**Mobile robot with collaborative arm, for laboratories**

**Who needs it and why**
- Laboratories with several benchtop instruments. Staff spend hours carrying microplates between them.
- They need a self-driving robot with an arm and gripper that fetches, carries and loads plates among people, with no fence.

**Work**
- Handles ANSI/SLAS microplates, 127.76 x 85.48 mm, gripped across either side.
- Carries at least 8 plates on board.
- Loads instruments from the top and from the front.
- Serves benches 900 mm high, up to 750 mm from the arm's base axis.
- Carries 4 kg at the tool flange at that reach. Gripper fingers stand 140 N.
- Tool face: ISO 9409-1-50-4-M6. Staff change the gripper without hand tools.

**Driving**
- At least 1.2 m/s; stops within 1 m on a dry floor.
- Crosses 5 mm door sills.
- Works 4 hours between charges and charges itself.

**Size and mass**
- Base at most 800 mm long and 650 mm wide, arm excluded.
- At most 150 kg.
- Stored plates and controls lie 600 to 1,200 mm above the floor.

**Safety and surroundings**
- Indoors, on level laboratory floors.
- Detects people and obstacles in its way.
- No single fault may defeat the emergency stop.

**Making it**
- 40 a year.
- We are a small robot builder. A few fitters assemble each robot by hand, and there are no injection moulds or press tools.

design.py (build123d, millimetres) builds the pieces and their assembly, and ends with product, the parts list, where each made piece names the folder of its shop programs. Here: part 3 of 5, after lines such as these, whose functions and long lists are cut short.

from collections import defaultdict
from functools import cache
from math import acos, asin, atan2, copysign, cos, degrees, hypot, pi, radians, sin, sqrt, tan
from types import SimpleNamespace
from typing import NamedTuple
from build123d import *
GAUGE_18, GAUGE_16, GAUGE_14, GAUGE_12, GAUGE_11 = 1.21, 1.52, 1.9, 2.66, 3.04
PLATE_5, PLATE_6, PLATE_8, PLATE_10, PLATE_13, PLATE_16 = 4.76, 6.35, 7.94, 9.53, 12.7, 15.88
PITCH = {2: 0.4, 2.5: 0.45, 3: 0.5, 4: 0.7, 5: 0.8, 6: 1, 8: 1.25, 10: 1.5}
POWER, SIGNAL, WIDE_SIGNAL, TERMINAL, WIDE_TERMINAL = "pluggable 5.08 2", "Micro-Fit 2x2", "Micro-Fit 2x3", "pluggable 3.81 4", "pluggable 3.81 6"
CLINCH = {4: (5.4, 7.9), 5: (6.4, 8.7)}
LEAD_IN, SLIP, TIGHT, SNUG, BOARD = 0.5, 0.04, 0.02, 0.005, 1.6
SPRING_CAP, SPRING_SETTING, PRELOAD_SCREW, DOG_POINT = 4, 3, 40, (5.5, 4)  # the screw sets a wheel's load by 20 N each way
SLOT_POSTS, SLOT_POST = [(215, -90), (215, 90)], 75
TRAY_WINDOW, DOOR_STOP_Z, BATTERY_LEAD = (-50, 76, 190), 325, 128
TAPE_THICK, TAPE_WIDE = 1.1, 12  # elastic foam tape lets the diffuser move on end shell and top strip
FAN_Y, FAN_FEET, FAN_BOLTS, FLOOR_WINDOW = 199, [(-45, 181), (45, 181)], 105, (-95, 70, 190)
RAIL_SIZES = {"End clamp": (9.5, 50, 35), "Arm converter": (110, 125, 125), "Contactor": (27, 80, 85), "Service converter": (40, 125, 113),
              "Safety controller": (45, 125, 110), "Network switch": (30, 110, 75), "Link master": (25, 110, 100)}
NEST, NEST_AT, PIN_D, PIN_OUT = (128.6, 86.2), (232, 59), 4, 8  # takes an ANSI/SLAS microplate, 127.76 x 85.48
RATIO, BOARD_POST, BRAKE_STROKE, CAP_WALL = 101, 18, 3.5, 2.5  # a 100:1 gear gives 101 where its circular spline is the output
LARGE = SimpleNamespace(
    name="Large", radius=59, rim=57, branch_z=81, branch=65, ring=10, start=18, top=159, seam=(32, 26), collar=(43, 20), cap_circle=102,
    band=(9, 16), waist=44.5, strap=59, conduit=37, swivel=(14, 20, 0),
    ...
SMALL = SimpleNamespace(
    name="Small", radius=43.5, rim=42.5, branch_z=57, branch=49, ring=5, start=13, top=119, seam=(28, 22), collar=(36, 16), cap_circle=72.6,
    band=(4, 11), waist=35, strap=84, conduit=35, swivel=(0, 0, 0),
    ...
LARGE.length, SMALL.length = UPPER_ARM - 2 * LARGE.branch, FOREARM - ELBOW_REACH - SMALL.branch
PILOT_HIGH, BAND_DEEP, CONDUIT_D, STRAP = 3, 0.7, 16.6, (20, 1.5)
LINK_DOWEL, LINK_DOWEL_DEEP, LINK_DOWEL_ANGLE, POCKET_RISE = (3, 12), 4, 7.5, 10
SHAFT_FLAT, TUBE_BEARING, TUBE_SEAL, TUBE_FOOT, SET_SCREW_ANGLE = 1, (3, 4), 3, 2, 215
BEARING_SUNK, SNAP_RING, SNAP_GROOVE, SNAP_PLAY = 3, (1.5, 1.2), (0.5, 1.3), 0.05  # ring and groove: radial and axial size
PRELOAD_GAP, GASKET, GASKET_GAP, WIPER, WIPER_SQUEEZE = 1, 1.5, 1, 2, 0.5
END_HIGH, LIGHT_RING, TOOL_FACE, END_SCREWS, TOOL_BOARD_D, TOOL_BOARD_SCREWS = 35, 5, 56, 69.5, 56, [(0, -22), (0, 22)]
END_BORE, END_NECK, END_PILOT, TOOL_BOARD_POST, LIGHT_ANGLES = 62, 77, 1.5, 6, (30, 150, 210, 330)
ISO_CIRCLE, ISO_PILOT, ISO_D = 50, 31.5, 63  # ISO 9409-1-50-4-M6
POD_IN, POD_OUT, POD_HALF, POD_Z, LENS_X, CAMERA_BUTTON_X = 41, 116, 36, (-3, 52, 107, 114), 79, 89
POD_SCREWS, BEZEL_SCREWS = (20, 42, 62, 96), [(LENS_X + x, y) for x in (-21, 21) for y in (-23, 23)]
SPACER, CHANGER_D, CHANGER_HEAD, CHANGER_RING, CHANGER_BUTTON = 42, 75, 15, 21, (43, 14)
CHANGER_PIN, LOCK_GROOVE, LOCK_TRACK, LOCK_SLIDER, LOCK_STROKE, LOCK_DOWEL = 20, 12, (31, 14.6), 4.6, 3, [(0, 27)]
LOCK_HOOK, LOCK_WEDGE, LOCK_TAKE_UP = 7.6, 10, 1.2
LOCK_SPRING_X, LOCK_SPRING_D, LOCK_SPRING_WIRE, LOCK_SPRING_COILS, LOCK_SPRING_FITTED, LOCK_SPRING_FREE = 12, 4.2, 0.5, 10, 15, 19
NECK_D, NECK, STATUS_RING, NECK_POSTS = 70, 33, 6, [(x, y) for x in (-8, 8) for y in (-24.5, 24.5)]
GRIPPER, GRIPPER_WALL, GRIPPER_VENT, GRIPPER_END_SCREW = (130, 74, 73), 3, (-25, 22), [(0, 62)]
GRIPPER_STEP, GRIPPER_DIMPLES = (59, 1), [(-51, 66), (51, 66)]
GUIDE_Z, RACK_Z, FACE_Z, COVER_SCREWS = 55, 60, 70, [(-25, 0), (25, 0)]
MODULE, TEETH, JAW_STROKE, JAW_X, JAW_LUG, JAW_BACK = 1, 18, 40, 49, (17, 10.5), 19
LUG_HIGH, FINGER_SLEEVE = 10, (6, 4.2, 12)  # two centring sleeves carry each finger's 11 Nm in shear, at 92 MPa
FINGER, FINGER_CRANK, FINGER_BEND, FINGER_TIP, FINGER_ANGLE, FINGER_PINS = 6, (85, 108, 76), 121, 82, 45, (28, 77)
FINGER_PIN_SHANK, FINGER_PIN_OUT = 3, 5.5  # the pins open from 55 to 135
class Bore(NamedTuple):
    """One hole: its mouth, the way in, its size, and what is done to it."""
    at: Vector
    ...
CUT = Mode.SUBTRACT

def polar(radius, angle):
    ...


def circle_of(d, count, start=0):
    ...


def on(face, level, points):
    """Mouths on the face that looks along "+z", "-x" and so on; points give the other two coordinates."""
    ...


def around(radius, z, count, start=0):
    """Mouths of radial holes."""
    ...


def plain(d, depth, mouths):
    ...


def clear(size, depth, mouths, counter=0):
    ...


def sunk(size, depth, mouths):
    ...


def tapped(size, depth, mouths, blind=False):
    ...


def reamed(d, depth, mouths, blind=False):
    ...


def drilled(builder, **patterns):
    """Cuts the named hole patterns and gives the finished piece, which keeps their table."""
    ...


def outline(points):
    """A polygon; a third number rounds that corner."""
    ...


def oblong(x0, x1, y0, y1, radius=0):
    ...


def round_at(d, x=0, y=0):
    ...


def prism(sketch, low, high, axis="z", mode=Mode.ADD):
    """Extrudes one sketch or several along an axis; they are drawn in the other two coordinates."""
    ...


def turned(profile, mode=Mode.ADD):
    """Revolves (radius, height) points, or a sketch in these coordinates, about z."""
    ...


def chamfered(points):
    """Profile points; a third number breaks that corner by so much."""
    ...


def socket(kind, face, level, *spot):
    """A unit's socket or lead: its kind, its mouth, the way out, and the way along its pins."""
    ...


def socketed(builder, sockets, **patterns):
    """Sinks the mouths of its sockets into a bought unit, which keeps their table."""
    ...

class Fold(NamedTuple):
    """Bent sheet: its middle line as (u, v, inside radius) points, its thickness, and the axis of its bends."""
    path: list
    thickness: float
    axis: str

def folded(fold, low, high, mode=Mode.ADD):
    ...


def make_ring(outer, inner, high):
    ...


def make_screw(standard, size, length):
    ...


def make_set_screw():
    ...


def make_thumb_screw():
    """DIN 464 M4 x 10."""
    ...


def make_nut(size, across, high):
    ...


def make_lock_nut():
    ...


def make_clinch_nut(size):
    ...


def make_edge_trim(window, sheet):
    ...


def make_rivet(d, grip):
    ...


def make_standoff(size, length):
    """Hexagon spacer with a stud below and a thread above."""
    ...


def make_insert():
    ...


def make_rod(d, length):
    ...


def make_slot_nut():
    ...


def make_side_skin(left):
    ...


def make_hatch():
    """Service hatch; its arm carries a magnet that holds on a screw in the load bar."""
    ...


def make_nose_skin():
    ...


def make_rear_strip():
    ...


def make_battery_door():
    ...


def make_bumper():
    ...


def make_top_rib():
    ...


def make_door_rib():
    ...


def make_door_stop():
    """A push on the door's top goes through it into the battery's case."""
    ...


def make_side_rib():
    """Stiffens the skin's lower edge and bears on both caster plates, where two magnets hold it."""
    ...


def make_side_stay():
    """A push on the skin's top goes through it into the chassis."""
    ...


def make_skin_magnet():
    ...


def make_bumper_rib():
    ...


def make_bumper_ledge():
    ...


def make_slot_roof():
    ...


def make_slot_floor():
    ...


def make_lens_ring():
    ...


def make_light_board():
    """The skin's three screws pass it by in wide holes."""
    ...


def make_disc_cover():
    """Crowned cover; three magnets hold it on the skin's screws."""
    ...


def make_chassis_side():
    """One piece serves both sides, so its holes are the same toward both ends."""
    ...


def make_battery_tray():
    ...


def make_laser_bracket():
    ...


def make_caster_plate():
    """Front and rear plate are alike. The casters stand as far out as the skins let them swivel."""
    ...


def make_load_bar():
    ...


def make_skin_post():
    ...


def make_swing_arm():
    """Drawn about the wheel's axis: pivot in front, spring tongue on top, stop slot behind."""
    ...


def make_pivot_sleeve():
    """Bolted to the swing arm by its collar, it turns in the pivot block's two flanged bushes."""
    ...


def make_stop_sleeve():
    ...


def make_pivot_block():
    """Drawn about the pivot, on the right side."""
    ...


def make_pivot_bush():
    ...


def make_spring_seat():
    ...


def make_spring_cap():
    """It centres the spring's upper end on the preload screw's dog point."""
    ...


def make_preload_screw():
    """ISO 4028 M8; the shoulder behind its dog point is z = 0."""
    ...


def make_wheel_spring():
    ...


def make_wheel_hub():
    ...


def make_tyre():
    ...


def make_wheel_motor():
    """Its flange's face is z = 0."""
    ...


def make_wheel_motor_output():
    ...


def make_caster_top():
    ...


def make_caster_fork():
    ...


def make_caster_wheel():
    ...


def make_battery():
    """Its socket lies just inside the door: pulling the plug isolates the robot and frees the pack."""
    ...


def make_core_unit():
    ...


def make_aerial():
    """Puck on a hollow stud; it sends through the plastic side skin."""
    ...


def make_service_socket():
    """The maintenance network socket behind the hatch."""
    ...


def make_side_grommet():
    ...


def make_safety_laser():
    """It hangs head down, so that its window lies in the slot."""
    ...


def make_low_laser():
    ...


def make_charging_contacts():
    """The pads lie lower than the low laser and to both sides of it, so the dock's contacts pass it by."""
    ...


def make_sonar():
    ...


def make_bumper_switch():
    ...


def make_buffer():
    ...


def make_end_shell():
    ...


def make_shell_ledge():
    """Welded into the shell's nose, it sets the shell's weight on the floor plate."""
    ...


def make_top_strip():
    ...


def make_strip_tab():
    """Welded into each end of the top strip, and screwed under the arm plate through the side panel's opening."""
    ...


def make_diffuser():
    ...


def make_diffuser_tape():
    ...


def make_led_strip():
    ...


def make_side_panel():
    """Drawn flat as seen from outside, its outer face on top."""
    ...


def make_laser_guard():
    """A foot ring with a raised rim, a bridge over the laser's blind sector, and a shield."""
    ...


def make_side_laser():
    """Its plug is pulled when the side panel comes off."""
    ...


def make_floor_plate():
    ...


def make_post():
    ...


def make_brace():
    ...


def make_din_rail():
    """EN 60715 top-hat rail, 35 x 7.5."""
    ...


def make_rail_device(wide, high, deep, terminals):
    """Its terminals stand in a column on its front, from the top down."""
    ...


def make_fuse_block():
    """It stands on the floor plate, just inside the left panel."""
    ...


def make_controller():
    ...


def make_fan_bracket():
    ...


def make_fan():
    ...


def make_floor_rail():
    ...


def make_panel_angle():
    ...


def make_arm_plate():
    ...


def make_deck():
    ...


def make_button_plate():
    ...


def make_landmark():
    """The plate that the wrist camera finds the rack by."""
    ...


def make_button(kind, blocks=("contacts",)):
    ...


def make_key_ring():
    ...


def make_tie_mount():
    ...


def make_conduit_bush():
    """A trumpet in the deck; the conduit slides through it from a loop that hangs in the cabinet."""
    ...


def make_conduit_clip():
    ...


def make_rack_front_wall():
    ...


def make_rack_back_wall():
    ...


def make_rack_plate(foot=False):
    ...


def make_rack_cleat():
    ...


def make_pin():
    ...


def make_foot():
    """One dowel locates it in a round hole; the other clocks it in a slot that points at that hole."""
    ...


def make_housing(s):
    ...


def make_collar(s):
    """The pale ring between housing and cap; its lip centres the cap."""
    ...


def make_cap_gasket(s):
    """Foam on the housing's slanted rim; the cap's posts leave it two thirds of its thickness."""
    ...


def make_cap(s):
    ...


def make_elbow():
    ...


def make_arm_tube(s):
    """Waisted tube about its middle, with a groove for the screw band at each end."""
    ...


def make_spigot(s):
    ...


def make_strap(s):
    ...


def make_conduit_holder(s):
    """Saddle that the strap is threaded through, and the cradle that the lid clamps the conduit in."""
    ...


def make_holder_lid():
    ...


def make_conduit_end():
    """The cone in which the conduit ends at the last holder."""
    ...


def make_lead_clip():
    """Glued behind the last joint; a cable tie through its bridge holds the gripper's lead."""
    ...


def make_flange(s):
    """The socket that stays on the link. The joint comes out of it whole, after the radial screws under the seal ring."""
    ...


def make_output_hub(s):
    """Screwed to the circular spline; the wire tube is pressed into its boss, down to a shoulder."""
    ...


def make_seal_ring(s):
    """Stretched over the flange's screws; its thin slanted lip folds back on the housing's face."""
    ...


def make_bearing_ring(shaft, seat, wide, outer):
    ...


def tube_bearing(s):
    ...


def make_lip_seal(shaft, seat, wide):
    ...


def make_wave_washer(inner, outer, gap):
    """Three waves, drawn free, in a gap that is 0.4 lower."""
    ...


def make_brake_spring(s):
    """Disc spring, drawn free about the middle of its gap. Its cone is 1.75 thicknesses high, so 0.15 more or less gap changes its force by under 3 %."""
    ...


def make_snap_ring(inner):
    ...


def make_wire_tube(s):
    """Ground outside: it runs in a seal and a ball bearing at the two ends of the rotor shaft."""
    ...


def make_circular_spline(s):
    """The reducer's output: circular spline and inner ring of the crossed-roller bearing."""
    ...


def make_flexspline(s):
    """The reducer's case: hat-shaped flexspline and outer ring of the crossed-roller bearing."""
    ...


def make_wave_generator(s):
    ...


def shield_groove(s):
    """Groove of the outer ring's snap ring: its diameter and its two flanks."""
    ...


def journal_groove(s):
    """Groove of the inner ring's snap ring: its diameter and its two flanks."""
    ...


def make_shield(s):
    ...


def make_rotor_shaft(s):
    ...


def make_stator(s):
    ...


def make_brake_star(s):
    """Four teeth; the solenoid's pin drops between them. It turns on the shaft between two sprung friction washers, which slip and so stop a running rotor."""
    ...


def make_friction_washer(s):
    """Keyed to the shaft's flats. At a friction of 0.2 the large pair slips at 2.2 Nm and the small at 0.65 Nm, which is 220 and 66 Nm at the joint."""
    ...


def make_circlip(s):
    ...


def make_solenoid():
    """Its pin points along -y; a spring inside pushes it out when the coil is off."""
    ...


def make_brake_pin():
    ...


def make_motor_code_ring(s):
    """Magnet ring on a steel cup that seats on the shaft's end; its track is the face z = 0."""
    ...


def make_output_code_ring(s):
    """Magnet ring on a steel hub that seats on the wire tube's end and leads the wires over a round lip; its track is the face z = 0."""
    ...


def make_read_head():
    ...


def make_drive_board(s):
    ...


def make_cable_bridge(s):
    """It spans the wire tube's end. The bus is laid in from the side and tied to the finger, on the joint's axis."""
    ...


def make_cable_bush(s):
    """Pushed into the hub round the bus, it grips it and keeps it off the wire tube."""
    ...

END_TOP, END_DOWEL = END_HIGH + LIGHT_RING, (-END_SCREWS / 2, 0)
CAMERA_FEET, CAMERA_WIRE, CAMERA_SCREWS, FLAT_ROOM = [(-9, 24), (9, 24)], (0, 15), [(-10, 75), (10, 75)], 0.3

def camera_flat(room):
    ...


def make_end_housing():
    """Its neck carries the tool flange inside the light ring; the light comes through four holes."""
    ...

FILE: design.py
def make_light_ring():
    """Thinner than its groove, so that it carries no load."""
    with BuildPart() as ring:
        prism(round_at(2 * SMALL.radius - 1) - round_at(END_NECK + 0.3) - camera_flat(FLAT_ROOM), 0, LIGHT_RING - 0.5)
    return ring.part


TOOL_HIGH = TOOL_FACE - END_TOP
TOOL_PROFILE = chamfered([(0, -END_PILOT), ((END_BORE - SLIP) / 2, -END_PILOT, 0.3), ((END_BORE - SLIP) / 2, 0), (SMALL.radius, 0, LEAD_IN), (SMALL.radius, 8, 2),
                          (ISO_D / 2, 8), (ISO_D / 2, TOOL_HIGH, LEAD_IN), (ISO_PILOT / 2, TOOL_HIGH, LEAD_IN), (ISO_PILOT / 2, TOOL_HIGH - 6), (0, TOOL_HIGH - 6)])
ISO_SCREWS, ISO_DOWEL = circle_of(ISO_CIRCLE, 4, 45), [(ISO_CIRCLE / 2, 0)]


def make_tool_flange():
    face = ("+z", TOOL_HIGH)
    with BuildPart() as flange:
        turned(TOOL_PROFILE)
        prism(camera_flat(FLAT_ROOM), 0, TOOL_HIGH, mode=CUT)
        return drilled(flange, tool=tapped(6, 11.2, on(*face, ISO_SCREWS), True), dowel=reamed(6, 6, on(*face, ISO_DOWEL), True),
                       screws=clear(3, 8, on("+z", 8, circle_of(END_SCREWS, 4, 45)), 3.5), board=tapped(3, 7, on("-z", -END_PILOT, TOOL_BOARD_SCREWS), True),
                       clock=reamed(LINK_DOWEL[0] + TIGHT, 8, on("-z", 0, [END_DOWEL])))


def make_tool_board():
    with BuildPart() as board:
        prism(round_at(TOOL_BOARD_D), 0, BOARD)
        return drilled(board, screws=plain(3.2, BOARD, on("+z", BOARD, TOOL_BOARD_SCREWS)))


def make_free_button():
    with BuildPart() as button:
        turned([(0, -11), (4, -11), (4, 0), (5.5, 0), (5.5, 4, 1), (0, 4)])
        return socketed(button, {"leads": socket("lead", "-z", -11, 0, 0)})


def make_port_plug():
    """It closes the wrist's spare cable port."""
    with BuildPart() as plug:
        turned([(0, -6), (4, -6), (4, 0), (5.5, 0), (5.5, 3.5, 0.5), (0, 3.5)])
        prism(oblong(-6, 6, -0.6, 0.6), 2, 3.5, mode=CUT)
    return plug.part


def make_camera_plate():
    out = ("+x", POD_IN + PLATE_6)
    with BuildPart() as plate:
        prism(oblong(-24, 24, 5.5, POD_Z[2] - 2, 3), POD_IN, POD_IN + PLATE_6, "x")
        edges = [(POD_IN + PLATE_6 / 2, z) for z in POD_SCREWS]
        return drilled(plate, feet=clear(4, PLATE_6, on(*out, CAMERA_FEET)), wire=plain(10, PLATE_6, on(*out, [CAMERA_WIRE])), camera=sunk(3, PLATE_6, on("-x", POD_IN, CAMERA_SCREWS)),
                       edges=tapped(3, 7, on("+y", 24, edges) + on("-y", -24, edges), True))


def make_camera_grommet():
    with BuildPart() as grommet:
        turned([(3.8, -16), (5.15, -16), (5.15, 0), (6.5, 0), (6.5, 1.2), (3.8, 1.2)])
    return grommet.part


def pod_section(inset=0):
    inner, outer, half = POD_IN + 0.2, POD_OUT - inset, POD_HALF - inset
    side = [(inner, 28.5 - min(inset, 4.3)), (inner + 8, 28.5 - min(inset, 4.3), 3), (inner + 18, half, 14), (outer, half, 29 - inset)]
    return outline(side + [(x, -y, *r) for x, y, *r in side[::-1]])


def pod_hood(low, high, room_low):
    """Hollows a length of the pod, and gives its screw holes."""
    prism(pod_section(2.5) & oblong(POD_IN + 9, POD_OUT, -40, 40), room_low, high, mode=CUT)
    prism(oblong(POD_IN, POD_IN + 12, -24.1, 24.1), max(low, 5), high, mode=CUT)
    spots = [(POD_IN + PLATE_6 / 2, z) for z in POD_SCREWS if low < z < high]
    return clear(3, 4.5, on("+y", 28.5, spots) + on("-y", -28.5, spots))


def make_rear_hood():
    low, high = POD_Z[0], POD_Z[1] - 0.2
    with BuildPart() as hood:
        prism(outline([(0, -POD_HALF - 0.05), (POD_OUT + 0.05, -POD_HALF - 0.05, 29), (POD_OUT + 0.05, POD_HALF + 0.05, 29), (0, POD_HALF + 0.05)]), low, high)
        fillet([e for e in hood.edges().group_by(Axis.Z)[0] if e.center().X > 1], 20)
        prism(pod_section(), low - 1, high, mode=Mode.INTERSECT)
        prism(round_at(2 * SMALL.radius + 1), low, 0.5, mode=CUT)
        loft([oblong(POD_IN + 10, POD_OUT - inset, inset - POD_HALF + 2, POD_HALF - inset - 2, 31 - inset).moved(Pos(0, 0, z)) for z, inset in ((low + 3, 14), (low + 15, 4))], mode=CUT)
        return drilled(hood, screws=pod_hood(low, high, low + 15), button=plain(8.4, 3, on("-z", low, [(CAMERA_BUTTON_X, 0)])))


def make_front_hood():
    low, high = POD_Z[1] + 0.2, POD_Z[2]
    with BuildPart() as hood:
        prism(pod_section(), low, high)
        screws = pod_hood(low, high, low)
        prism([oblong(x - 4.5, x + 4.5, *sorted((y * 0.8, y * 2))) & pod_section(1) for x, y in BEZEL_SCREWS], high - 10, high)
        return drilled(hood, screws=screws, inserts=plain(4, 10, on("+z", high, BEZEL_SCREWS)))


def make_bezel():
    high = POD_Z[3] - POD_Z[2]
    with BuildPart() as bezel:
        prism(pod_section(), 0, high)
        fillet(bezel.edges().group_by(Axis.Z)[-1], 2.5)
        prism(pod_section(3.5) & oblong(POD_IN + 6, POD_OUT, -POD_HALF, POD_HALF), high - 0.8, high, mode=CUT)
        prism(round_at(40.3, LENS_X), high - 2, high, mode=CUT)
        prism(round_at(35, LENS_X), 0, high, mode=CUT)
        return drilled(bezel, screws=clear(3, high, on("+z", high, BEZEL_SCREWS), 2))


def make_camera_diffuser():
    return make_ring(40, 19.4, 2)


def make_camera():
    """Camera with its ring light round the lens."""
    with BuildPart() as camera:
        prism(oblong(POD_IN + PLATE_6, LENS_X + 18, -17, 17, 2), 60, 92)
        prism(round_at(34, LENS_X), 92, POD_Z[3] - 4)
        prism(round_at(19, LENS_X), 92, POD_Z[3] - 1)
        return socketed(camera, {"supply": socket("JST PH 2", "-z", 60, LENS_X - 10, 0), "video": socket("U.FL", "-z", 60, LENS_X + 4, 0)}, feet=tapped(3, 7, on("-x", POD_IN + PLATE_6, CAMERA_SCREWS)))


# ---------------------------------------------------------------- changer and gripper; the jaws run along x

ISO_SPIGOT = (ISO_PILOT - SLIP) / 2
SPACER_PROFILE = chamfered([(12, -4), (ISO_SPIGOT, -4, LEAD_IN), (ISO_SPIGOT, 0), (ISO_D / 2, 0, LEAD_IN), (ISO_D / 2, SPACER, LEAD_IN), (ISO_PILOT / 2, SPACER, LEAD_IN), (ISO_PILOT / 2, SPACER - 6), (12, SPACER - 6)])
LOCK_Z, LOCK_PIN_R = CHANGER_RING - LOCK_SLIDER - 0.1, CHANGER_PIN / 2 - 0.01
HEAD_PROFILE = chamfered([(12.1, -4, 0.3), (ISO_SPIGOT, -4, LEAD_IN), (ISO_SPIGOT, 0), (CHANGER_D / 2, 0, 2), (CHANGER_D / 2, CHANGER_HEAD, LEAD_IN),
                          (LOCK_PIN_R - TIGHT, CHANGER_HEAD), (LOCK_PIN_R - TIGHT, -1, 0.3), (12.1, -1)])
RING_PROFILE = chamfered([(CHANGER_PIN / 2 + 0.01, 0, 1), (CHANGER_D / 2, 0, LEAD_IN), (CHANGER_D / 2, CHANGER_RING + 1.5, LEAD_IN), ((NECK_D + SLIP) / 2, CHANGER_RING + 1.5, 0.3),
                          ((NECK_D + SLIP) / 2, CHANGER_RING), (CHANGER_PIN / 2 + 0.01, CHANGER_RING)])
NECK_PROFILE = chamfered([(CHANGER_PIN / 2 + 0.5, 0, LEAD_IN), (NECK_D / 2, 0, LEAD_IN), (NECK_D / 2, NECK), (30.9, NECK), (30.9, NECK + STATUS_RING, LEAD_IN), (19, NECK + STATUS_RING, 1),
                          (19, 3), (CHANGER_PIN / 2 + 0.5, 3)])
LOCK_GROOVE_LOW, WEDGE_END = LOCK_Z - 0.5, CHANGER_PIN / 2 + LOCK_TAKE_UP
MODULE_Z = 12


def make_tool_spacer():
    with BuildPart() as spacer:
        turned(SPACER_PROFILE)
        return drilled(spacer, bolts=clear(6, SPACER, on("+z", SPACER, ISO_SCREWS)), dowel=reamed(6.02, 7, on("-z", 0, ISO_DOWEL), True),
                       head_dowel=reamed(6, 6, on("+z", SPACER, [(0, -ISO_CIRCLE / 2)]), True))


def make_changer_head():
    """The robot's half of the changer: its pin centres the tool, and its dowel takes the torque."""
    with BuildPart() as head:
        turned(HEAD_PROFILE)
        return drilled(head, bolts=clear(6, CHANGER_HEAD, on("+z", CHANGER_HEAD, ISO_SCREWS), 6.5), spacer=reamed(6.02, 7, on("-z", 0, ISO_DOWEL), True),
                       dowel=reamed(6, 6, on("+z", CHANGER_HEAD, LOCK_DOWEL), True))


def wedge_point(r):
    """(distance from the axis, height) on the slope that the pin's flank and the hooks share."""
    return r, LOCK_Z + LOCK_SLIDER - (WEDGE_END - r) * tan(radians(LOCK_WEDGE))


def lock_pin_profile(stock=0):
    r, collar, top = LOCK_PIN_R + stock, -CHANGER_HEAD - 1, CHANGER_RING
    return [(0, collar - 3), (12, collar - 3), (12, collar), (r, collar), (r, top + 1.5), (r - 4.5, top + 8.5), (0, top + 8.5)]


def make_changer_pin():
    """Its cone pushes the two sliders aside; they spring under its groove's conical flank and draw the tool home. The changer's parting face is z = 0."""
    with BuildPart() as pin:
        turned(lock_pin_profile())
        turned([(LOCK_GROOVE / 2, LOCK_GROOVE_LOW), (WEDGE_END, LOCK_GROOVE_LOW), wedge_point(WEDGE_END), wedge_point(LOCK_GROOVE / 2)], CUT)
    return pin.part


def lock_slider_outline():
    (end, half), (tip, wide), arm, hook, notch = LOCK_TRACK, CHANGER_BUTTON, CHANGER_PIN / 2 + 0.5, -LOCK_HOOK, LOCK_SPRING_D / 2 + 0.2
    near, far, edge, end = -LOCK_SPRING_X, LOCK_SPRING_X + LOCK_SPRING_FITTED, 0.4 - arm, end - LOCK_TAKE_UP
    head = sqrt(CHANGER_D ** 2 - (wide + 0.4) ** 2) / 2 + LOCK_STROKE
    button = [(end, wide / 2), (head, wide / 2), (head, wide / 2 + 2), (tip, wide / 2 + 2, 1.5)]
    return outline([(hook, edge, 0.5), (hook, arm, 0.5), (far - 3, arm, 1), (far - 3, notch), (far, notch, 0.2), (far, -notch, 0.2), (far - 3, -notch), (far - 3, edge, 0.5), (end, edge, 0.5),
                    *[(x, -y, *r) for x, y, *r in button], *button[::-1], (end, half - 0.2, 3), (near - 3, half - 0.2, 1),
                    (near - 3, notch), (near, notch, 0.2), (near, -notch, 0.2), (near - 3, -notch), (near - 3, edge, 1)])


WEDGE_SPAN = (-LOCK_TRACK[1] - 1, LOCK_TRACK[1] + 1)  # the wedge is ground right across


def make_lock_slider():
    """Its hook wedges in the pin's groove on the far side; pressed in until its head meets the ring, it frees the tool."""
    slope = [(-r, z - LOCK_Z) for r, z in map(wedge_point, (WEDGE_END, LOCK_HOOK - 1))]
    with BuildPart() as slider:
        prism(lock_slider_outline(), 0, LOCK_SLIDER)
        prism(outline([*slope, (slope[1][0], LOCK_SLIDER)]), *WEDGE_SPAN, "y", CUT)
    return slider.part


def make_lock_spring():
    return make_ring(LOCK_SPRING_D, LOCK_SPRING_D - 2 * LOCK_SPRING_WIRE, LOCK_SPRING_FITTED)


def lock_track():
    long, wide = LOCK_TRACK
    return oblong(-long, long, -wide, wide, 2.6)


def make_changer_ring():
    """The tool's half of the changer; the gripper's neck covers the track of its two lock sliders."""
    half = CHANGER_BUTTON[1] / 2 + 0.2
    with BuildPart() as ring:
        turned(RING_PROFILE)
        for sketch in (lock_track(), oblong(-CHANGER_D, CHANGER_D, -half, half)):
            prism(sketch, LOCK_Z, CHANGER_RING + 2, mode=CUT)
        return drilled(ring, bolts=clear(5, CHANGER_RING, on("-z", 0, circle_of(54, 4, 45)), 10), dowel=reamed(6.02, 7, on("-z", 0, LOCK_DOWEL), True))


def make_gripper_neck():
    with BuildPart() as neck:
        turned(NECK_PROFILE)
        return drilled(neck, ring=tapped(5, 11, on("-z", 0, circle_of(54, 4, 45)), True), posts=tapped(4, 8, on("+z", NECK + STATUS_RING, NECK_POSTS), True),
                       cover=tapped(3, 7, on("+z", NECK + STATUS_RING, COVER_SCREWS), True), module=tapped(10, 17.5, around(NECK_D / 2, MODULE_Z, 1)),
                       spanner=[Bore(*mouth, 3.5, 3, blind=True) for mouth in around(NECK_D / 2, 21, 4, 45)])


def make_status_ring():
    return make_ring(NECK_D + 1, 62.2, STATUS_RING)


def make_feed_module():
    """The gripper's socket block with its pull tab, on a hollow stud; the lead's M8 plug is pulled at a tool change."""
    with BuildPart() as module:
        prism(oblong(-10, 10, -12, 12, 3), 0, 25)
        prism(round_at(10), -10, 0)
        prism(oblong(-10, -3, -4, 4, 1.5), 25, 40)
        return socketed(module, {"link": socket("M8 4", "-x", -10, 0, 17), "leads": socket("lead", "-z", -10, 0, 0)})


def make_gripper_cover():
    (long, wide, high), (shoulder, step) = GRIPPER, GRIPPER_STEP
    with BuildPart() as cover:
        prism(oblong(-long / 2, long / 2, -wide / 2, wide / 2, 7), 0, high)
        fillet(cover.edges().group_by(Axis.Z)[0], 3)
        fillet(cover.edges().group_by(Axis.Z)[-1], 2)
        prism(oblong(GRIPPER_WALL - long / 2, long / 2 - GRIPPER_WALL, GRIPPER_WALL - wide / 2, wide / 2 - GRIPPER_WALL, 4), GRIPPER_WALL, high, mode=CUT)
        prism([round_at(8, *p) for p in GRIPPER_BOARD_SCREWS], GRIPPER_WALL, GRIPPER_BOARD_Z)
        prism(round_at(36), 0, GRIPPER_WALL, mode=CUT)
        prism(round_at(5, *GRIPPER_VENT), long / 2 - GRIPPER_WALL, long / 2, "x", CUT)
        for side in (-1, 1):
            prism(oblong(-15, 15, 16, 38, 2), *sorted((side * (long / 2 - 0.8), side * long / 2)), "x", CUT)  # recess for a rating plate
            waist = [(wide / 2 + step, shoulder - 3), (wide / 2 - step, shoulder + 3, 3), (wide / 2 - step, high), (wide / 2 + step, high)]
            prism(outline([(side * y, *rest) for y, *rest in waist]), -long / 2, long / 2, "x", CUT)
            prism([round_at(5, *p) for p in GRIPPER_DIMPLES], *sorted((side * (wide / 2 - step - 0.6), side * wide / 2)), "y", CUT)
        return drilled(cover, posts=plain(8.8, GRIPPER_WALL, on("+z", GRIPPER_WALL, NECK_POSTS)), screws=clear(3, GRIPPER_WALL, on("+z", GRIPPER_WALL, COVER_SCREWS)),
                       inserts=plain(4, 6, on("+z", GRIPPER_BOARD_Z, GRIPPER_BOARD_SCREWS)), lights=plain(LIGHT_PIPE[0] + 0.2, GRIPPER_WALL, on("+z", GRIPPER_WALL, STATUS_LIGHTS)),
                       ends=sunk(3, GRIPPER_WALL, on("+x", long / 2, GRIPPER_END_SCREW) + on("-x", -long / 2, GRIPPER_END_SCREW)))


GRIPPER_BOARD, GRIPPER_BOARD_Z, GRIPPER_BOARD_SCREWS = (-60, 46, -32, 32), 8, [(x, y) for x in (-40, 40) for y in (-27, 27)]
LIGHT_PIPE, STATUS_LIGHTS = (3, 6.5), circle_of(66.6, 6)  # a pipe under each LED leads through the cover's floor onto the status ring
GUIDE = (GRIPPER[0] / 2 - GRIPPER_WALL - 0.3, GRIPPER[1] / 2 - GRIPPER_WALL - 0.3)
GUIDE_SCREWS, GRIP_MOTOR_SCREWS = [(x, y) for x in (-50, 50) for y in (-27, 27)], [(-15, 0), (20, 0)]
PITCH_R, TOOTH_PITCH, PINION_BORE, PINION_WIDE = MODULE * TEETH / 2, pi * MODULE, 6, 9
KEYWAY = (2, 4)  # DIN 6885 key 2 x 2
PINION_ROOM = 2 * PITCH_R + 4
JAW_END = JAW_X + JAW_LUG[0] / 2
TRACK_X, TRACK_Y = JAW_END + 3, (PITCH_R - MODULE - 0.05, JAW_BACK + 0.05)


def make_gripper_board():
    with BuildPart() as board:
        prism(oblong(*GRIPPER_BOARD, 3) - round_at(20), 0, BOARD)
        prism([oblong(-12.5, 12.5, 19, 40, 3).rotate(Axis.Z, a) for a in (0, 180)], 0, BOARD, mode=CUT)  # room for the posts
        return drilled(board, screws=plain(3.2, BOARD, on("+z", BOARD, GRIPPER_BOARD_SCREWS)))


def guide_outline():
    return oblong(-GUIDE[0], GUIDE[0], -GUIDE[1], GUIDE[1], 4)


def guide_tracks():
    return [oblong(-TRACK_X, TRACK_X, *TRACK_Y, 2.6).rotate(Axis.Z, a) for a in (0, 180)]


def make_jaw_guide():
    top = ("+z", FACE_Z)
    with BuildPart() as guide:
        prism(guide_outline(), GUIDE_Z, FACE_Z)
        prism(guide_tracks() + [round_at(PINION_ROOM)], RACK_Z, FACE_Z, mode=CUT)
        return drilled(guide, shaft=plain(8.5, FACE_Z - GUIDE_Z, on(*top, [(0, 0)])), face=tapped(3, 8, on(*top, GUIDE_SCREWS), True),
                       posts=clear(4, FACE_Z - GUIDE_Z, on(*top, NECK_POSTS), 5), motor=clear(3, FACE_Z - GUIDE_Z, on(*top, GRIP_MOTOR_SCREWS), 6),
                       cover=tapped(3, 5.5, on("+x", GUIDE[0], GRIPPER_END_SCREW) + on("-x", -GUIDE[0], GRIPPER_END_SCREW), True))


def make_face_plate():
    """It keeps the racks in their tracks; the ends of its slots stop the jaws."""
    with BuildPart() as plate:
        prism(guide_outline(), 0, GAUGE_11)
        prism([oblong(JAW_END - JAW_LUG[0] - JAW_STROKE, JAW_END, JAW_LUG[1] - 0.4, JAW_BACK + 0.4).rotate(Axis.Z, a) for a in (0, 180)], 0, GAUGE_11, mode=CUT)
        return drilled(plate, screws=sunk(3, GAUGE_11, on("+z", GAUGE_11, GUIDE_SCREWS)))


BACKLASH, RACK_TAIL, RACK_GAPS, FINGER_Z = 0.1, -12, range(-2, 15), FACE_Z + GAUGE_11 + 0.5
FINGER_SCREWS, SLEEVE_SEAT = [(JAW_X + x, FINGER_Z + LUG_HIGH / 2) for x in (-4.25, 4.25)], 3


def with_sleeve_seats(holes):
    return [hole._replace(counter=(FINGER_SLEEVE[0] + 2 * SNUG, SLEEVE_SEAT)) for hole in holes]


def make_jaw_rack():
    root, slope = PITCH_R + 1.25 * MODULE, tan(radians(20))
    gap = [(side * (TOOTH_PITCH / 4 + BACKLASH / 2 + (PITCH_R - y) * slope), y) for side, y in ((-1, root - 3), (1, root - 3), (1, root), (-1, root))]
    with BuildPart() as rack:
        prism(oblong(RACK_TAIL, JAW_END, PITCH_R - MODULE, JAW_BACK), RACK_Z + 0.04, FACE_Z - 0.04)
        prism(oblong(JAW_END - JAW_LUG[0], JAW_END, JAW_LUG[1], JAW_BACK), FACE_Z - 1, FINGER_Z + LUG_HIGH)
        prism([outline([(x + k * TOOTH_PITCH, y) for x, y in gap]) for k in RACK_GAPS], RACK_Z, FACE_Z, mode=CUT)
        return drilled(rack, finger=with_sleeve_seats(tapped(4, JAW_BACK - JAW_LUG[1], on("-y", JAW_LUG[1], FINGER_SCREWS))))


def make_pinion():
    base, root, tip = PITCH_R * cos(radians(20)), PITCH_R - 1.25 * MODULE, PITCH_R + MODULE
    involute = lambda r: tan(acos(base / r)) - acos(base / r)
    half = lambda r: degrees((TOOTH_PITCH / 2 - BACKLASH) / (2 * PITCH_R) + involute(PITCH_R) - involute(max(r, base)))
    with BuildPart() as pinion:
        with BuildSketch():
            with BuildLine():
                for k in range(TEETH):
                    a = 90 + k * 360 / TEETH
                    for side in (-1, 1):
                        Line(polar(root, a + side * half(base)), polar(base, a + side * half(base)))
                        ThreePointArc(*[polar(r, a + side * half(r)) for r in (base, PITCH_R, tip)])
                    ThreePointArc(*[polar(tip, a + side * half(tip)) for side in (-1, 0, 1)])
                    ThreePointArc(polar(root, a + half(base)), polar(root, a + 180 / TEETH), polar(root, a + 360 / TEETH - half(base)))
            make_face()
            Circle(PINION_BORE / 2, mode=CUT)
            add(oblong(0, KEYWAY[1], -KEYWAY[0] / 2, KEYWAY[0] / 2), mode=CUT)
        extrude(amount=PINION_WIDE)
    return pinion.part


def make_grip_motor():
    """Worm gear motor with encoder; its face is z = 0."""
    with BuildPart() as motor:
        prism(oblong(-19, 26, -16, 16, 3), -24, 0)
        prism(round_at(23, 0, -12.5), 26, 59, "x")
        turned([(0, 0), (3.07, 0), (3.07, -5), (8, -5), (8, -15), (0, -15)], CUT)
        return socketed(motor, {"leads": socket("lead", "-x", -19, 0, -12)}, face=tapped(3, 6, on("+z", 0, GRIP_MOTOR_SCREWS)))


def make_grip_motor_shaft():
    with BuildPart() as shaft:
        turned([(0, -14.9), (7.9, -14.9), (7.9, -5.1), ((PINION_BORE - SLIP) / 2, -5.1), ((PINION_BORE - SLIP) / 2, 14), (0, 14)])
        prism(oblong(0, KEYWAY[1] - 0.2, (SLIP - KEYWAY[0]) / 2, (KEYWAY[0] - SLIP) / 2), 6, 13.5)
    return shaft.part


def make_finger_block():
    with BuildPart() as block:
        prism(oblong(JAW_END - JAW_LUG[0], JAW_END, FINGER_Z, FINGER_Z + LUG_HIGH, 1), JAW_LUG[1] - PLATE_6, JAW_LUG[1], "y")
        return drilled(block, sleeves=reamed(FINGER_SLEEVE[0] - TIGHT, PLATE_6, on("+y", JAW_LUG[1], FINGER_SCREWS)))


FINGER_Y = JAW_LUG[1] - PLATE_6 - PLATE_8 / 2


def finger_point(hand, along):
    """(y, z) on the middle line of the finger's slanted tip."""
    return FINGER_Y + hand * along * sin(radians(FINGER_ANGLE)), FINGER_BEND + along * cos(radians(FINGER_ANGLE))


def finger_fold(hand):
    return Fold([(FINGER_Y, FINGER_Z), (FINGER_Y, FINGER_BEND, 12), finger_point(hand, FINGER_TIP)], PLATE_8, "x")


def make_finger(hand):
    """Cranked outward in its own plane, then bent aside; hand is 1 or -1."""
    low, high, out = FINGER_CRANK
    inner, outer, root = out - FINGER / 2, out + FINGER / 2, JAW_END - FINGER - 1
    with BuildPart() as finger:
        folded(finger_fold(hand), inner, outer)
        prism(oblong(0, 100, -20, 20), 0, high + 5, mode=CUT)
        prism(outline([(JAW_END - JAW_LUG[0], FINGER_Z, 1), (JAW_END, FINGER_Z, 1), (JAW_END, low, 3), (outer, high - 1, 5), (outer, high + 5), (inner, high + 5), (inner, high + 1.5, 3),
                       (root, low + 1.5, 2), (root, FINGER_Z + LUG_HIGH, 1), (JAW_END - JAW_LUG[0], FINGER_Z + LUG_HIGH, 1)]), FINGER_Y - PLATE_8 / 2, FINGER_Y + PLATE_8 / 2, "y")
        return drilled(finger, screws=with_sleeve_seats(plain(4.3, PLATE_8, on("+y", FINGER_Y + PLATE_8 / 2, FINGER_SCREWS))),
                       pins=reamed(FINGER_PIN_SHANK, FINGER, on("-x", inner, [finger_point(hand, v) for v in FINGER_PINS])))


FINGER_PIN_PROFILE = [(0, -5), (FINGER_PIN_SHANK / 2 - SLIP, -5), (FINGER_PIN_SHANK / 2 - SLIP, 0), (PIN_D / 2, 0), (PIN_D / 2, FINGER_PIN_OUT - 0.4), (PIN_D / 2 - 0.4, FINGER_PIN_OUT), (0, FINGER_PIN_OUT)]


def make_finger_pin():
    with BuildPart() as pin:
        turned(FINGER_PIN_PROFILE)
    return pin.part


# ---------------------------------------------------------------- list of pieces

ALUMINIUM, SHEET_ALUMINIUM, PROFILE, CASTING = "aluminium 6061-T6", "aluminium 5052-H32", "aluminium 6063-T6", "aluminium A356"  # the castings are A356-T6
ANODISED = "#1b1c1e anodised"
ARM_GREY, PALE_GREY, WHITE, BLACK, SKIN_BLACK = "#5d615d paint", "#c6cac8 paint", "#f1eee0 paint", "#17181a paint", "#131416 plastic"

def made(shape, material, finish, folder=None, **words):
    return shape, {"folder": folder, "material": material, "finish": finish, **words}


def bought(shape, name, material="steel", finish="steel", grams=None, threads=(), **words):
    return shape, {"bought": name, "material": material, "finish": finish, **({"grams": grams} if grams else {}), "threads": list(threads), **words}


def standard(shape, name, **words):
    return shape, {"bought": name, **words}


def thread(male, d, low, high, pitch=None):
    return {"male": male, "d": d, "pitch": pitch or PITCH[d], "from": [0, 0, high], "to": [0, 0, low]}


def standoff(size, length):
    return bought(make_standoff(size, length), f"hexagon spacer M{size} x {length}, male-female", "steel", "zinc steel", threads=[thread(True, size, -6, 0)])


def joint_pieces(s):
    large = s is LARGE
    shaft, seat, _ = s.bearing
    bearing, pilot = f"ball bearing {6806 if large else 6705}-2Z", f"ball bearing {6703 if large else 6701}-2Z"
    reducer = f"strain wave reducer {'SHG-25' if large else 'SHF-17'}-100, hollow hat type, with crossed-roller output bearing"
    motor = f"frameless servo motor {s.stator[0]} x {s.stator[2]}, 48 V, {'2 Nm at 11 A, 2.8 Nm at 15 A' if large else '0.32 Nm 125 W'}"
    grams = dict(zip(("hat", "ring", "wave", "stator", "rotor"), (620, 540, 130, 480, 130) if large else (300, 220, 45, 85, 25)))
    return {f"{s.name} {name}": entry for name, entry in {
        "housing": made(make_housing(s), CASTING, ARM_GREY),
        "flange": made(make_flange(s), ALUMINIUM, "aluminium"),
        "shield": made(make_shield(s), ALUMINIUM, "aluminium"),
        "rotor shaft": made(make_rotor_shaft(s), "steel C45", "blackened steel"),
        "output hub": made(make_output_hub(s), ALUMINIUM, "aluminium"),
        "wire tube": made(make_wire_tube(s), "stainless steel 304", "stainless steel"),
        "friction washer": made(make_friction_washer(s), "phosphor bronze", "bronze"),
        "brake star": made(make_brake_star(s), "stainless steel 420", "stainless steel"),
        "collar": made(make_collar(s), "PA12", "#dfe2e0 plastic"),
        "cap": made(make_cap(s), "PA12", "#5d615d plastic"),
        "cap gasket": made(make_cap_gasket(s), "foam", "#5d615d rubber"),
        "drive board": made(make_drive_board(s), "FR4", "green"),
        "bridge post": standoff(3, s.bridge),
        "cable bridge": made(make_cable_bridge(s), "PA12", "black plastic"),
        "cable bush": bought(make_cable_bush(s), f"slit strain relief grommet for bore {s.tube[0] - 2 * s.tube[1]}", "rubber EPDM", "black rubber"),
        "spigot": made(make_spigot(s), ALUMINIUM, "aluminium"),
        "arm tube": made(make_arm_tube(s), ALUMINIUM, ARM_GREY),
        "conduit holder": made(make_conduit_holder(s), "PA12", "black plastic"),
        "circular spline": bought(make_circular_spline(s), reducer, grams=grams["ring"]),
        "flexspline": bought(make_flexspline(s), reducer, grams=grams["hat"]),
        "wave generator": bought(make_wave_generator(s), reducer, grams=grams["wave"]),
        "stator": bought(make_stator(s), motor, "copper", "copper", grams["stator"]),
        "rotor": bought(make_ring(s.stator[1] - 1, shaft + 2, s.stator[2] - 2 * s.end_turn), motor, grams=grams["rotor"]),
        "bearing inner ring": bought(make_bearing_ring(*s.bearing, False), bearing),
        "bearing outer ring": bought(make_bearing_ring(*s.bearing, True), bearing),
        "tube bearing inner ring": bought(make_bearing_ring(*tube_bearing(s), False), pilot),
        "tube bearing outer ring": bought(make_bearing_ring(*tube_bearing(s), True), pilot),
        "wave washer": bought(make_wave_washer(seat - 4, seat - 0.4, PRELOAD_GAP), f"wave washer for bearing seat {seat}", "spring steel", flexible=True),
        "brake spring": bought(make_brake_spring(s), "disc spring {} x {} x {}, {} high, ".format(*s.disc) + f"{315 if large else 125} N at {s.disc_gap}", "spring steel", flexible=True),
        "shaft snap ring": bought(make_snap_ring(journal_groove(s)[0]), f"snap ring (circlip without lugs) for shaft {shaft} x {SNAP_RING[1]}", "spring steel", "blackened steel", flexible=True),
        "bore snap ring": bought(make_snap_ring(shield_groove(s)[0] - 2 * SNAP_RING[0]), f"snap ring (circlip without lugs) for bore {seat} x {SNAP_RING[1]}", "spring steel", "blackened steel", flexible=True),
        "circlip": bought(make_circlip(s), f"circlip DIN 471 {s.neck} x {s.circlip[1]}", "spring steel", "blackened steel", flexible=True),
        "lip seal": bought(make_lip_seal(s.neck, *s.seal), f"shaft seal {s.neck} x {s.seal[0]} x {s.seal[1]}", "rubber NBR", "black rubber"),
        "tube seal": bought(make_lip_seal(s.tube[0], s.tube_seal, TUBE_SEAL), f"shaft seal {s.tube[0]} x {s.tube_seal} x {TUBE_SEAL}", "rubber NBR", "black rubber"),
        "seal ring": bought(make_seal_ring(s), f"V-lip wiper ring for shaft {2 * (s.rim - WIPER):.0f}", "rubber NBR", "black rubber"),
        # The band is 3 % smaller when free; it is drawn as it lies in its groove
        "screw band": bought(make_ring(2 * s.rim + 0.4, 2 * (s.rim - BAND_DEEP), s.band[1] - s.band[0]), f"flat rubber ring {0.97 * 2 * (s.rim - BAND_DEEP):.0f} x 7 x 1", "rubber EPDM", "black rubber"),
        "motor code ring": bought(make_motor_code_ring(s), f"incremental encoder magnet ring {s.code_ring} on hub", finish="blackened steel"),
        "output code ring": bought(make_output_code_ring(s), f"absolute encoder magnet ring {s.code_ring} on hub", finish="blackened steel"),
        "strap": bought(make_strap(s), "strap 20 wide with ladder buckles", "fabric", "black fabric"),
    }.items()}


def piece_list():
    drive = "servo gear motor 24 V 200 W, 25:1 planetary, with brake and encoder"
    caster, solenoid, grip = "swivel castor 75, conductive tread, 60 kg", "brake solenoid 12 V 2 W with sprung pin", "worm gear motor 24 V 12 W with encoder, self-locking"
    button = [thread(True, 22, -16, 0, 1)]
    device = lambda piece, name, colour, grams, **terminals: {piece: bought(make_rail_device(*RAIL_SIZES[piece], terminals), f"{name}, with rail clip", "PC", f"{colour} plastic", grams)}
    return {
        "Left side skin": made(make_side_skin(True), "ABS", SKIN_BLACK),
        "Right side skin": made(make_side_skin(False), "ABS", SKIN_BLACK),
        "Nose skin": made(make_nose_skin(), "ABS", SKIN_BLACK),
        "Rear strip": made(make_rear_strip(), "ABS", SKIN_BLACK),
        "Battery door": made(make_battery_door(), "ABS", SKIN_BLACK),
        "Bumper": made(make_bumper(), "ABS", SKIN_BLACK),
        "Hatch": made(make_hatch(), "PA12", SKIN_BLACK),
        "Top rib": made(make_top_rib(), "ABS", SKIN_BLACK),
        "Door rib": made(make_door_rib(), "ABS", SKIN_BLACK),
        "Door stop": made(make_door_stop(), "ABS", SKIN_BLACK),
        "Side rib": made(make_side_rib(), "ABS", SKIN_BLACK),
        "Side stay": made(make_side_stay(), "ABS", SKIN_BLACK),
        "Bumper rib": made(make_bumper_rib(), "ABS", SKIN_BLACK),
        "Bumper ledge": made(make_bumper_ledge(), "ABS", SKIN_BLACK),
        "Slot roof": made(make_slot_roof(), "ABS", SKIN_BLACK),
        "Slot floor": made(make_slot_floor(), SHEET_ALUMINIUM, BLACK),
        "Lens ring": made(make_lens_ring(), "acrylic", "#e8202c plastic"),
        "Light board": made(make_light_board(), "FR4", "green"),
        "Disc cover": made(make_disc_cover(), "PA12", SKIN_BLACK),
        "Chassis side": made(make_chassis_side(), SHEET_ALUMINIUM, "aluminium"),
        "Battery tray": made(make_battery_tray(), SHEET_ALUMINIUM, "aluminium"),
        "Laser bracket": made(make_laser_bracket(), SHEET_ALUMINIUM, "aluminium"),
        "Caster plate": made(make_caster_plate(), "structural steel S355", "zinc steel"),
        "Load bar": made(make_load_bar(), ALUMINIUM, "aluminium"),
        "Skin post": made(make_skin_post(), ALUMINIUM, "aluminium"),
        "Swing arm": made(make_swing_arm(), "mild steel S235", "zinc steel"),
        "Pivot sleeve": made(make_pivot_sleeve(), "stainless steel 303", "stainless steel"),
        "Spring seat": made(make_spring_seat(), ALUMINIUM, "aluminium"),
        "Spring cap": made(make_spring_cap(), "stainless steel 303", "stainless steel"),
        "Preload screw": bought(make_preload_screw(), f"set screw with dog point ISO 4028 M8 x {PRELOAD_SCREW}", finish="blackened steel", threads=[thread(True, 8, 0, PRELOAD_SCREW - DOG_POINT[1])]),
        "Nut M8": standard(make_nut(8, 13, 6.8), "ISO4032 M8"),
        "Wheel spring": made(make_wheel_spring(), "spring steel", "steel"),
        "Wheel hub": made(make_wheel_hub(), ALUMINIUM, "aluminium"),
        "Tyre": bought(make_tyre(), "foam-filled non-marking tyre 200 x 50", "rubber", "#c9ccc4 rubber", 600),
        "Stop sleeve": made(make_stop_sleeve(), "stainless steel 303", "stainless steel"),
        "Pivot block": made(make_pivot_block(), ALUMINIUM, "aluminium"),
        "Pivot bush": bought(make_pivot_bush(), "flanged plain bush 14 x 16 x 12, PTFE-lined", "bronze", "bronze"),
        "Pivot washer": bought(make_ring(24, 8.4, 2), "large washer ISO 7093 M8"),
        "Pivot nut": standard(make_lock_nut(), "ISO7040 M8"),
        **{f"Clinch nut M{size}": standard(make_clinch_nut(size), f"CLINCH M{size}") for size in CLINCH},
        "Tray edge trim": bought(make_edge_trim(TRAY_WINDOW, GAUGE_11), "grommet strip for 3 mm sheet", "rubber EPDM", "black rubber"),
        "Floor edge trim": bought(make_edge_trim(FLOOR_WINDOW, PLATE_6), "grommet strip for 6 mm plate", "rubber EPDM", "black rubber"),
        "Rivet": standard(make_rivet(5, PLATE_5 + GAUGE_11), "RIVET 5x7.8"),
        "Wheel motor": bought(make_wheel_motor(), drive, "aluminium", "black paint", 3100),
        "Wheel motor output": bought(make_wheel_motor_output(), drive, grams=400),
        "Caster top": bought(make_caster_top(), caster, finish="zinc steel", grams=150),
        "Caster fork": bought(make_caster_fork(), caster, finish="zinc steel", grams=200),
        "Caster wheel": bought(make_caster_wheel(), caster, "PA6", "#b4b7b2 plastic", 130),
        "Battery": bought(make_battery(), "LiFePO4 battery 25.6 V 72 Ah with protection, thermistor and 50 A fuse", "ABS", "dark grey plastic", 19000),
        "Core unit": bought(make_core_unit(), "vehicle controller 24 V with computer, WLAN radio, gyroscope, main power switch, fused outputs, brake release input and two wheel amplifiers of 8 A, 20 A peak; either of two stop channels alone cuts amplifiers and brake current after 1.2 s", "aluminium", "black paint", 3200),
        "Aerial": bought(make_aerial(), "WLAN puck antenna with SMA lead", "ABS", "black plastic", 45, [thread(True, 22, -12, 0, 1)]),
        "Service socket": bought(make_service_socket(), "RJ45 surface socket with lead", "ABS", "grey plastic", 30),
        "Side grommet": bought(make_side_grommet(), "grommet for hole 22", "rubber EPDM", "black rubber"),
        "Thumb screw": bought(make_thumb_screw(), "knurled thumb screw DIN 464 M4 x 10", finish="zinc steel", threads=[thread(True, 4, -10, 0)]),
        "Skin magnet": bought(make_skin_magnet(), "block magnet 30 x 5 x 4", finish="chrome"),
        "Nut M3": standard(make_nut(3, 5.5, 2.4), "ISO4032 M3"),
        "Safety laser": bought(make_safety_laser(), "safety laser scanner 270 degrees 24 V 6 W", "aluminium", "black paint", 1200),
        "Low laser": bought(make_low_laser(), "laser scanner 24 V 3 W", "PC", "black plastic", 160),
        "Charging contacts": bought(make_charging_contacts(), "charging contact block 30 V 25 A", "PA6", "black plastic", 300),
        "Sonar": bought(make_sonar(), "sonar pair 24 V", "ABS", "black plastic", 45),
        "Bumper switch": bought(make_bumper_switch(), "plunger limit switch 24 V, trips at 1.5 mm, travel 5.5 mm", "PA6", "black plastic", 30),
        "Bumper buffer": bought(make_buffer(), "rubber buffer 15 x 15 M4", "rubber", "black rubber", 8, [thread(True, 4, -6, 0)]),
        "Slot post": standoff(4, SLOT_POST),
        "Bumper stop": standoff(4, 20),
        "Magnet": standard(make_rod(6, 3), "MAGNET 6x3"),
        "End shell": made(make_end_shell(), "steel DC01", BLACK),
        "Shell ledge": made(make_shell_ledge(), "steel DC01", BLACK),
        "Top strip": made(make_top_strip(), "steel DC01", BLACK),
        "Strip tab": made(make_strip_tab(), "steel DC01", BLACK),
        "Side panel": made(make_side_panel(), "steel DC01", BLACK),
        "Diffuser": made(make_diffuser(), "acrylic", "#ffd9c4 plastic"),
        "Diffuser tape": bought(make_diffuser_tape(), f"double-sided acrylic foam tape {TAPE_WIDE} x {TAPE_THICK}", "foam", "grey plastic", 6),
        "Laser guard": made(make_laser_guard(), "PA12", "black plastic"),
        "Floor plate": made(make_floor_plate(), ALUMINIUM, "aluminium"),
        "Post": made(make_post(), PROFILE, "aluminium"),
        "Brace": made(make_brace(), "galvanised steel DX51D", "steel"),
        "Floor rail": made(make_floor_rail(), PROFILE, "aluminium"),
        "Panel angle": made(make_panel_angle(), PROFILE, "aluminium"),
        "Fan bracket": made(make_fan_bracket(), SHEET_ALUMINIUM, "aluminium"),
        "Arm plate": made(make_arm_plate(), ALUMINIUM, "aluminium"),
        "Deck": made(make_deck(), SHEET_ALUMINIUM, BLACK),
        "Button plate": made(make_button_plate(), "acrylic", "black plastic"),
        "Landmark": made(make_landmark(), SHEET_ALUMINIUM, "aluminium"),
        "LED strip": bought(make_led_strip(), "flexible RGB LED band 24 V 14 W, self-adhesive", "PET", "white plastic", 90),
        "Side laser": bought(make_side_laser(), "flanged laser scanner 24 V 3 W", "PC", "black plastic", 190),
        "Bonding screw": standard(make_screw("ISO4762", 4, 10), "ISO4762 M4x10", finish="zinc steel"),
        "Slot nut": bought(make_slot_nut(), "slot nut 8 M6", finish="zinc steel"),
        "DIN rail": bought(make_din_rail(), "top-hat rail EN 60715 35 x 7.5", finish="zinc steel"),
        "Arm controller": bought(make_controller(), "robot control computer 22-60 V DC, with two stop inputs, CAN FD port, coax camera input, brake chopper and a slow 15 A fuse for the arm", "aluminium", "dark grey paint", 9500),
        "Fuse block": bought(make_fuse_block(), "fused distribution block 30 V 60 A, fuses 40 A and 10 A", "PC", "grey plastic", 300),
        **device("End clamp", "screw end clamp for top-hat rail 35", "grey", 12),
        **device("Arm converter", "DC converter 24 V to 48 V 960 W, 1440 W for 5 s", "light grey", 2400, out="ferrule", supply="ferrule"),
        **device("Contactor", "safety contactor 60 V DC 32 A with mirror contact, coil 24 V", "dark grey", 300, supply="ferrule", coil=TERMINAL, out="ferrule"),
        **device("Service converter", "DC converter 24 V to 24 V 240 W, five outputs fused at 3 A", "light grey", 760, link=POWER, switch=POWER, safety=POWER, fan=POWER, controller=POWER, supply=POWER),
        **device("Safety controller", "safety controller 24 V, two channels", "yellow", 400,
                 first=TERMINAL, second=TERMINAL, gripper=POWER, buttons=WIDE_TERMINAL, supply=POWER, vehicle=TERMINAL, arm=TERMINAL),
        **device("Network switch", "Ethernet switch 24 V, 5 ports", "dark grey", 250, supply=POWER, link="RJ45", vehicle="RJ45", controller="RJ45"),
        **device("Link master", "IO-Link master 24 V with light outputs and a separate port supply", "grey", 180, gripper=TERMINAL, supply=POWER, port=POWER, front=TERMINAL, rear=TERMINAL, network="RJ45"),
        "Tie mount": bought(make_tie_mount(), "self-adhesive cable tie mount 19 x 19", "PA6", "black plastic"),
        "Fan": bought(make_fan(), "fan 120 x 25, 24 V 3 W", "PBT", "black plastic", 160),
        "Red button": bought(make_button("push"), "push button 22 mm 24 V, red", "PA6", "#d8404a plastic", 30, button),
        "Green button": bought(make_button("push", ("reset", "contacts")), "push button 22 mm 24 V, green, two make contacts", "PA6", "#2fa866 plastic", 30, button),
        "Yellow button": bought(make_button("push"), "push button 22 mm 24 V, yellow", "PA6", "#d9d468 plastic", 30, button),
        "Stop button": bought(make_button("stop"), "emergency stop button 22 mm 24 V, two break contacts", "PA6", "#d0142c plastic", 45, button),
        "Stop collar": bought(make_ring(32, 22.2, 7), "emergency stop collar 22 mm", "PA6", "yellow plastic"),
        "Key ring": bought(make_key_ring(), "split key ring 18", "spring steel", "chrome", 0.5),
        "Key switch": bought(make_button("key"), "key switch 22 mm 24 V", "PA6", "black plastic", 55, button),
        "Button nut": bought(make_nut(22, 26, 5), "panel nut M22 x 1", "PA6", "black plastic", threads=[thread(False, 22, 0, 5, 1)]),
        "Conduit bush": made(make_conduit_bush(), "PA12", "black plastic"),
        "Conduit clip": bought(make_conduit_clip(), "conduit clip with one screw hole", "PA6", "black plastic"),
        "Rack front wall": made(make_rack_front_wall(), ALUMINIUM, ANODISED),
        "Rack back wall": made(make_rack_back_wall(), ALUMINIUM, ANODISED),
        "Rack foot plate": made(make_rack_plate(True), ALUMINIUM, ANODISED),
        "Rack shelf": made(make_rack_plate(), ALUMINIUM, ANODISED),
        "Rack cleat": made(make_rack_cleat(), ALUMINIUM, ANODISED),
        "Pin": made(make_pin(), "stainless steel 303", "stainless steel"),
        "Foot": made(make_foot(), CASTING, PALE_GREY),
        "Elbow": made(make_elbow(), CASTING, PALE_GREY),
        "Lead clip": made(make_lead_clip(), "PA12", "black plastic"),
        "Holder lid": made(make_holder_lid(), "PA12", "black plastic"),
        "Conduit end": bought(make_conduit_end(), "end sleeve for conduit 16", "TPE", "black rubber"),
        "Dowel": standard(make_rod(6, 12), "ISO2338 6x12"),
        "Link dowel": standard(make_rod(*LINK_DOWEL), "ISO2338 3x12"),
        "Set screw": standard(make_set_screw(), "ISO4026 M2x3"),
        "Foot washer": standard(make_ring(20, 10.5, 2), "ISO7089 M10", finish="zinc steel"),
        "Foot bolt": standard(make_screw("ISO4762", 10, 35), "ISO4762 M10x35", finish="zinc steel"),
        **joint_pieces(LARGE),
        **joint_pieces(SMALL),
        "Brake solenoid": bought(make_solenoid(), solenoid, finish="blue paint", grams=11),
        "Brake pin": bought(make_brake_pin(), solenoid, grams=3),
        "Encoder read head": bought(make_read_head(), "magnetic encoder read head 3.3 V", "epoxy", "black plastic", 0.2),
        "Board post": standoff(3, BOARD_POST),
        "Large cap post": standoff(3, LARGE.top - 10 - LARGE.floor),
        "Small cap post": standoff(3, SMALL.top - 10 - SMALL.floor),
        "End housing": made(make_end_housing(), ALUMINIUM, PALE_GREY),
        "Light ring": made(make_light_ring(), "acrylic", "#3f8cff plastic"),
        "Tool flange": made(make_tool_flange(), ALUMINIUM, "aluminium"),
        "Tool board": made(make_tool_board(), "FR4", "green"),
        "Tool board post": standoff(3, TOOL_BOARD_POST),
        "Port plug": bought(make_port_plug(), "screw plug M8", "PA6", "black plastic", 1, [thread(True, 8, -6, 0)]),
        "Free button": bought(make_free_button(), "push button M8 24 V", "PA6", "black plastic", 4, [thread(True, 8, -11, 0)]),
        "Camera button": bought(make_free_button(), "push button M8 24 V, metal", "steel", "stainless steel", 6, [thread(True, 8, -11, 0, 0.75)]),
        "Camera button nut": bought(make_nut(8, 10, 2), "panel nut M8 x 0.75", threads=[thread(False, 8, 0, 2, 0.75)]),
        "Camera plate": made(make_camera_plate(), ALUMINIUM, "aluminium"),
        "Camera grommet": bought(make_camera_grommet(), "sleeve grommet for hole 10", "rubber EPDM", "black rubber"),
        "Rear hood": made(make_rear_hood(), "PA12", "#d3d6d6 plastic"),
        "Front hood": made(make_front_hood(), "PA12", "#d3d6d6 plastic"),
        "Bezel": made(make_bezel(), "PA12", "#d3d6d6 plastic"),
        "Camera diffuser": made(make_camera_diffuser(), "acrylic", "white plastic"),
        "Camera": bought(make_camera(), "colour camera 5 MP, autofocus, with ring light and GMSL coax link, 12 V 3 W", "aluminium", "black paint", 90),
        "Insert": standard(make_insert(), "INSERT M3x4"),
        "Tool spacer": made(make_tool_spacer(), ALUMINIUM, "aluminium"),
        "Changer head": made(make_changer_head(), "aluminium 7075-T6", ANODISED),
        "Changer ring": made(make_changer_ring(), "aluminium 7075-T6", ANODISED),
        "Changer pin": made(make_changer_pin(), "stainless steel 420", "stainless steel"),
        "Lock slider": made(make_lock_slider(), "tool steel O1", "blackened steel"),
        "Lock spring": made(make_lock_spring(), "spring steel", "steel"),
        "Gripper neck": made(make_gripper_neck(), ALUMINIUM, WHITE),
        "Status ring": made(make_status_ring(), "acrylic", "#3f8cff plastic"),
        "Light pipe": bought(make_rod(*LIGHT_PIPE), "round light guide {} x {}".format(*LIGHT_PIPE), "acrylic", "clear"),
        "Gripper cover": made(make_gripper_cover(), "PA12", "#f1eee0 plastic"),
        "Gripper board": made(make_gripper_board(), "FR4", "green"),
        "Jaw guide": made(make_jaw_guide(), ALUMINIUM, "aluminium"),
        "Face plate": made(make_face_plate(), ALUMINIUM, "aluminium"),
        "Jaw rack": made(make_jaw_rack(), "stainless steel 303", "stainless steel"),
        "Pinion": made(make_pinion(), "brass C360", "brass"),
        "Finger block": made(make_finger_block(), ALUMINIUM, "aluminium"),
        "Finger sleeve": bought(make_ring(*FINGER_SLEEVE), "hardened centring sleeve {} m6 x {} x {}".format(*FINGER_SLEEVE)),
        "Upper finger": made(make_finger(-1), "stainless steel 420", "stainless steel"),
        "Lower finger": made(make_finger(1), "stainless steel 420", "stainless steel"),
        "Finger pin": made(make_finger_pin(), "stainless steel 303", "stainless steel"),
        "Gripper post": standoff(4, GUIDE_Z),
        "Grip motor": bought(make_grip_motor(), grip, grams=170),
        "Grip motor shaft": bought(make_grip_motor_shaft(), grip, grams=15),
        "Feed module": bought(make_feed_module(), "feed-through module, M8 socket, 24 V 3 A", "PA6", "#4a4f4c plastic", 25, [thread(True, 10, -10, 0)]),
    }


# ---------------------------------------------------------------- putting it together

PIECES, COPIES, PLACE, BODY = {}, defaultdict(list), {}, {}
JOINS, JOINTS, DRIVES, COUPLES, STOPS, SPRINGS, WHEELS, GROUPS, ORDER = [], [], [], [], [], [], [], [], []
SCREW_KINDS = {"ISO4762": "Cap screw", "ISO7380": "Button screw", "ISO10642": "Countersunk screw"}
FRONT, OVER = Rot(0, 0, 180), Rot(180, 0, 0)


def frame(origin, z, x=None):
    return Plane(origin, x_dir=x, z_dir=z).location


def point(place, *spot):
    return (place * Pos(*spot)).position


def way(place, direction):
    return point(place, direction) - place.position


def copy_of(piece, body, place, *joins):
    """Places one more copy; joins are (other copy, kind) pairs."""
    COPIES[piece].append(place)
    name = f"{piece}-{len(COPIES[piece])}"
    PLACE[name], BODY[name] = place, body
    JOINS.extend([name, other, kind] for other, kind in joins)
    return name
